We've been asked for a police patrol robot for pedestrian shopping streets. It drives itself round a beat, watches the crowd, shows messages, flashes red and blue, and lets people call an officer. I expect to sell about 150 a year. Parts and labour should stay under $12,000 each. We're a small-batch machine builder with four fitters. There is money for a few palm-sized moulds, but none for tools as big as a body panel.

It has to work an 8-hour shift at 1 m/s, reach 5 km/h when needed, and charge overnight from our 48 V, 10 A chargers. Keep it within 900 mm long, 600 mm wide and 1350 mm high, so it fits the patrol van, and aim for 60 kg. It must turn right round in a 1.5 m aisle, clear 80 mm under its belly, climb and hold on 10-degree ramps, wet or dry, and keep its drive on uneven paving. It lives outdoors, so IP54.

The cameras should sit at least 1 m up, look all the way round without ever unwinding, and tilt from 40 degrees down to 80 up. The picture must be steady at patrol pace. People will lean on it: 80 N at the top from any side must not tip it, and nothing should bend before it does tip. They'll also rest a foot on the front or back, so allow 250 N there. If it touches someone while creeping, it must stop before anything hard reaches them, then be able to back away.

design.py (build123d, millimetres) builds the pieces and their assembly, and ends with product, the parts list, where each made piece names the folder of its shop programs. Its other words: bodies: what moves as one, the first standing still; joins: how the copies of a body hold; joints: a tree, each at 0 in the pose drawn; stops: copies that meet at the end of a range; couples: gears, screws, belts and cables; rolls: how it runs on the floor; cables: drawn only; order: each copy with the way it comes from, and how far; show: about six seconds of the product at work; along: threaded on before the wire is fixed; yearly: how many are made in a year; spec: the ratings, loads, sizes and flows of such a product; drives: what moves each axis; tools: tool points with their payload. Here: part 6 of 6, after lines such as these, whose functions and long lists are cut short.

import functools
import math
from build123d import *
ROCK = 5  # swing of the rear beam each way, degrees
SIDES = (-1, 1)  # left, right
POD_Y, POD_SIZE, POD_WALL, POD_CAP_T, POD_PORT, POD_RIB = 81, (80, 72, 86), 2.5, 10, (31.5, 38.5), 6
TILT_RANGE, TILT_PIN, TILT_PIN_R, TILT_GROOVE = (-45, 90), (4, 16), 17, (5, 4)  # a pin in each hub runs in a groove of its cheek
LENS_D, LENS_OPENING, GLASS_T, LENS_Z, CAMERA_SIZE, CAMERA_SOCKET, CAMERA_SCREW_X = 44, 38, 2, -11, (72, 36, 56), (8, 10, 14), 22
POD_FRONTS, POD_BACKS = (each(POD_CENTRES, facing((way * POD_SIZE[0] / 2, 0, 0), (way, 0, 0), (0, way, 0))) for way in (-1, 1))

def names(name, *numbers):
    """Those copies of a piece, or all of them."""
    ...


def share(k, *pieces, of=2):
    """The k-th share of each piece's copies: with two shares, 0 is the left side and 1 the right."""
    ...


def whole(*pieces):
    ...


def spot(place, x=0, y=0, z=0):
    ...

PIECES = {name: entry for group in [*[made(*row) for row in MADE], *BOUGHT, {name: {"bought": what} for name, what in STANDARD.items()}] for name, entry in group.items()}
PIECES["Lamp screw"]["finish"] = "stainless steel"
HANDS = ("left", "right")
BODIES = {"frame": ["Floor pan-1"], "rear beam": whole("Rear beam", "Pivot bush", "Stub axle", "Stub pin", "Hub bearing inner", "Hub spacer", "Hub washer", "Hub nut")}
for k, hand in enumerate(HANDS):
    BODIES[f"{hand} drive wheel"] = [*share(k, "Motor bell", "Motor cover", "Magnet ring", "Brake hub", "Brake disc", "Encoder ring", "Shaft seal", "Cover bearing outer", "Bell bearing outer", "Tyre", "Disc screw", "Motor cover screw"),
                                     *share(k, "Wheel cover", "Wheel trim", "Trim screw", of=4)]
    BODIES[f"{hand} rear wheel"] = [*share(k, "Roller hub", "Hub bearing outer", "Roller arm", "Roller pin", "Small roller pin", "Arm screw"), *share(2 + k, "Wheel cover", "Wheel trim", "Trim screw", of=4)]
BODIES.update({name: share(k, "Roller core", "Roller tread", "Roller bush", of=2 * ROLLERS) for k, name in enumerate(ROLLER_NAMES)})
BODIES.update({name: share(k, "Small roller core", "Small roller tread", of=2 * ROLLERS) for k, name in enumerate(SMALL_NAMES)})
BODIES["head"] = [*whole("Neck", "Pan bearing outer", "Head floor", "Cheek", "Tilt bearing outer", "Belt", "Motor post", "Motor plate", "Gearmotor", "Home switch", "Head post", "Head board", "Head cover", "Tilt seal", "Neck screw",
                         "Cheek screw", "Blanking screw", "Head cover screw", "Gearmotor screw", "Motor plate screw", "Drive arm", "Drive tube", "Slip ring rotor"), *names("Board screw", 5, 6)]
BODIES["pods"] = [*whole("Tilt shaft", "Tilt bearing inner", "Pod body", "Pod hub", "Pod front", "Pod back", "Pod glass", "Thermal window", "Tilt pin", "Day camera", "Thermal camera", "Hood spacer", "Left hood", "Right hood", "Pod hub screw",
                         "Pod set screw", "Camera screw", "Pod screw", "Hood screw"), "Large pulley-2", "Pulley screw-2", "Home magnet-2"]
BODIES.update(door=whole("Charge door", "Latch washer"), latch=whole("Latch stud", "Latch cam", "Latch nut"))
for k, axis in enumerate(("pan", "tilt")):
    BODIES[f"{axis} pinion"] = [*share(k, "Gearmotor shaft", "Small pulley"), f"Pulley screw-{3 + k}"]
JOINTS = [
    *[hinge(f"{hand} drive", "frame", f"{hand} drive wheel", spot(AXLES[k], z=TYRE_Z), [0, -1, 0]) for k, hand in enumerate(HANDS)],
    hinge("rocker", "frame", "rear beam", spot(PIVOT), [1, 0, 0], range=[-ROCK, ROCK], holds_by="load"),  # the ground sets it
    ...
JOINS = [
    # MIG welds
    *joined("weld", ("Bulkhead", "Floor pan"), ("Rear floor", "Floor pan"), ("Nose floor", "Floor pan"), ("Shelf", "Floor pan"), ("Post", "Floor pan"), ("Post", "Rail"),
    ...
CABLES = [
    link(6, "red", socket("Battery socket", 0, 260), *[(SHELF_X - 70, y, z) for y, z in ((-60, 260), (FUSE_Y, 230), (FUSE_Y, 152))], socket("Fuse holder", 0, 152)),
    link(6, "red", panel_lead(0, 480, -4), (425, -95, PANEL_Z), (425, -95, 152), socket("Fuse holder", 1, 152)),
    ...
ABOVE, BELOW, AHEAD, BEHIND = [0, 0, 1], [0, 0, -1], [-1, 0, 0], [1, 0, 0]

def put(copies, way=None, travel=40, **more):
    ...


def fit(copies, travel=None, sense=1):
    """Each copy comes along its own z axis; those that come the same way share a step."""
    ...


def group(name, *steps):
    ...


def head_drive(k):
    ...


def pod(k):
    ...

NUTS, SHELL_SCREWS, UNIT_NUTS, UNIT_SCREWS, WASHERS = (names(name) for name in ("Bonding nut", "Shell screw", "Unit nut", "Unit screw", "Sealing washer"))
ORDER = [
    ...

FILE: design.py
    *put(["@nose"], ABOVE, 230), *fit(whole("Nose screw", "Lidar gasket")),
    *group("lidar", put(["Lidar post-1"]), fit(["Lidar-1"]), fit(names("Lidar screw"), 70)), *put(["@lidar"], ABOVE), *fit(WASHERS[8:12] + names("Post screw")),
    *group("deck", put(["Deck-1"]), put(["Deck seal-1"], BELOW)), *put(["@deck"], ABOVE, 560), *put(["Pedestal-1"], ABOVE, 150), *fit(["Pedestal screw-1"], 40),
    *group("lidar cap", put(["Lidar cap-1"]), fit(["Cap insert-1"], 15, -1)), *put(["@lidar cap"], ABOVE), *fit(["Lidar cap screw-1"]),
    *fit(whole("Antenna lid", "Lamp gasket", "Lamp base", "Red lens", "Blue lens") + WASHERS[:8] + names("Lamp screw")),
    # collar, camera ring and head; the collar's O-ring goes over the mast's lead-in with silicone grease
    *group("collar", put(["Mast collar-1"]), put(["Mast seal-1"], in_place="opened"), fit(["Collar seal-1"])), *put(["@collar"], ABOVE, 500), *fit(whole("Collar screw", "Call button")),
    *head_drive(0), *head_drive(1), *pod(0), *pod(1),
    *group("ring core", put(["Ring carrier-1"]), fit(whole("Ring camera", "Ring lamp"))),
    *group("ring", put(["Camera ring-1"]), fit(names("Ring window"))),

    *group("pan base", put(["Pan base-1"]), fit(["Spindle bush-1"]), put(whole("Slip ring", "Slip ring rotor"), BELOW), fit(names("Slip ring screw")), fit(["Pan seal-1"], 45)),
    *group("neck", put(["Neck-1"]), *[put(share(k, "Pan bearing inner", "Pan bearing outer"), way, 12) for k, way in enumerate((BELOW, ABOVE))]),
    *group("tilt pulley", put(["Large pulley-2"]), fit(["Home magnet-2"])),
    # Each belt is laid round its large pulley first; the drive's pinion is put into the loop, drawn tight and screwed down. The right cheek goes on after that.
    *[step for k, hand in enumerate(HANDS) for step in group(
        f"{hand} cheek", put(share(k, "Cheek")), put(share(k, "Tilt bearing inner", "Tilt bearing outer"), [0, SIDES[k], 0], 10), fit(share(k, "Tilt seal", "Blanking screw")),
        *([fit([*names("Motor post", 3, 4), "Home switch-2"]), fit(["Tilt shaft-1"], 25), put(["@tilt pulley"], [0, 1, 0], 95), fit(["Pulley screw-2"]), put(["Belt-2"], in_place="wound"),
           put(["@tilt drive"], [0, 1, 0], 30), fit(share(1, "Motor plate screw"), 55)],
          [fit([*whole("Head post", "Head board"), *names("Board screw", 5, 6)])])[k])],
    *group("head spigot", put(["Head spigot-1"]), fit(["Head socket-1", "Panel nut-6"], 70)),
    *group("head", put(["Mast cap-1"]), put(["@ring core"], ABOVE), put(["@ring"], ABOVE, 55), put(["@pan base"], ABOVE), put(["@head spigot"], BELOW), fit(names("Tie screw")), put(["@neck"], ABOVE, 45),
           put(["Pan clip-1"], ABOVE, 25), put(["Head floor-1"], ABOVE, 30), fit(names("Neck screw")), fit([*names("Motor post", 1, 2), "Home switch-1", "Large pulley-1", "Home magnet-1"]),
           fit(["Pulley screw-1"], 6), put(["Belt-1"], in_place="wound"), put(["@pan drive"], ABOVE, 100),
           # the rotor's wires are threaded through tube and arm before their contacts go into the plug's housing
           fit(["Drive tube-1"], 30), fit(["Drive arm-1"], 55), fit(share(0, "Motor plate screw")),
           *[put([f"@{hand} cheek"], [0, side, 0], 100) for hand, side in zip(HANDS, SIDES)], fit(names("Cheek screw")), put(["Head cover-1"], ABOVE, 105), fit(names("Head cover screw")),
           # through each pod's open back its set screw is tightened and its camera plugged in
           *[put([f"@{hand} pod"], [0, side, 0], 25) for hand, side in zip(HANDS, SIDES)], fit(names("Pod set screw"), 45), fit(names("Pod back")), fit(share(1, "Pod screw")),
           fit(names("Hood spacer")), *[put([f"{hand.title()} hood-1"], [0, side, 0], 80) for hand, side in zip(HANDS, SIDES)], fit(names("Hood screw"))),
    *put(["@head"], ABOVE, 60), *fit(whole("Mast key screw", "Mast cap screw")),
    # what is serviced goes in last, with the robot on its stand: the filter from outside, and drive, main fuse and battery through the hatch
    *group("filter", put(["Filter holder-1"]), fit(["Filter mat-1"])), *put(["@filter"], path=[[0, 0, -9], [-60, 0, 0]]), *fit(names("Holder screw")),
    *put(["Servo drive-1"], path=[[0, 0, 8], [-120, 0, 0], [0, 0, -80]]), *fit(WASHERS[12:] + names("Drive screw")),
    *put(["Fuse holder-1"], path=[[0, 0, -20], [0, 60, 0], [0, 0, -110]]), *fit(UNIT_SCREWS[:2]),
    *group("battery", put(["Battery hatch-1"]), fit(whole("Strap nut", "Battery stop", "Guide pin", "Battery", "Battery pad")), put(names("Battery clamp"), ABOVE, 100), fit(names("Strap screw"))),
    *put(["@battery"], BELOW, 110), *fit(names("Hatch screw")),
]

product = {
    "name": "Police patrol robot",
    "yearly": 150,
    "pieces": PIECES,
    "bodies": BODIES,
    "joins": JOINS,
    "joints": JOINTS,
    "stops": [
        *[{"joint": "rocker", "at": side * ROCK, "between": ["Rear beam-1", f"Buffer-{k + 1}"]} for k, side in enumerate(SIDES)],
        *[{"joint": "tilt", "at": end, "between": ["Tilt pin-2", "Cheek-2"]} for end in TILT_RANGE],
        *[{"joint": joint, "at": end, "between": ["Charge door-1", other]} for joint, other in (("door", "Door frame-1"), ("latch", "Latch cam-1")) for end in (0, 90)],
    ],
    "couples": [
        # The belt is open, but the large pulley stands still and the pinion walks round it, so the pinion turns against the pan
        {"follows": "pan motor", "drive": "pan", "between": ["Small pulley-1", "Large pulley-1"], "belt": "Belt-1", "crossed": True},
        {"follows": "tilt motor", "drive": "tilt", "between": ["Small pulley-2", "Large pulley-2"], "belt": "Belt-2"},
    ],
    "rolls": {"along": [-1, 0, 0], "wheels": [*[[f"{hand} drive", *share(k, "Tyre")] for k, hand in enumerate(HANDS)], *[[f"{hand} rear", *share(k, "Roller tread", "Small roller tread")] for k, hand in enumerate(HANDS)]]},
    "drives": [
        # A dry slope of 15 degrees asks 11 N m of each wheel; wet, the tyres grip up to 11. The brakes hold it twice over; much stronger ones would pitch the robot over in an emergency stop.
        *[{"joint": f"{hand} drive", "by": share(k, "Stator core", "Magnet ring"), "rated": 11, "peak": 24, "speed": 750, "brake": True} for k, hand in enumerate(HANDS)],
        # 0.045 N m at the stepper, 14:1 and 3:1, 80% efficient
        *[{"joint": axis, "by": share(k, "Gearmotor", "Gearmotor shaft"), "rated": 1.5, "peak": 1.8, "speed": speed} for k, (axis, speed) in enumerate((("pan", 60), ("tilt", 40)))],
    ],
    "tools": [{"on": "Day camera-1", "at": spot(POD_FRONTS[0], 0, LENS_Z, POD_CAP_T), "payload_kg": 0}],
    "cables": CABLES,
    "order": ORDER,
    "show": [
        {"move": {"roll": 500, "pan": 60}, "seconds": 1.6},
        {"move": {"pan": -100, "tilt": -30}, "seconds": 1.4},
        {"light": True, "seconds": 0.5},
        {"move": {"pan": 120, "tilt": 60}, "seconds": 1.6},
        {"move": {"roll": 1000, "pan": 0, "tilt": 0}, "seconds": 1.6},
    ],
    "spec": {
        "size": [800, 503, 1200], "grams": 60000, "volts": 48, "watts": 158, "run_hours": 8, "ip": 54,
        "loads": [
            {"on": "Head cover-1", "newtons": 170, "way": [1, 0, 0]},  # the push that tips it backward
            {"on": "Head cover-1", "newtons": 100, "way": [0, 1, 0]},  # the push that tips it sideways; from 70 N it leans on a buffer of the rear beam
            *[{"on": bumper, "newtons": 250, "way": [0, 0, -1]} for bumper in names("Bumper edge")],
        ],
    },
}
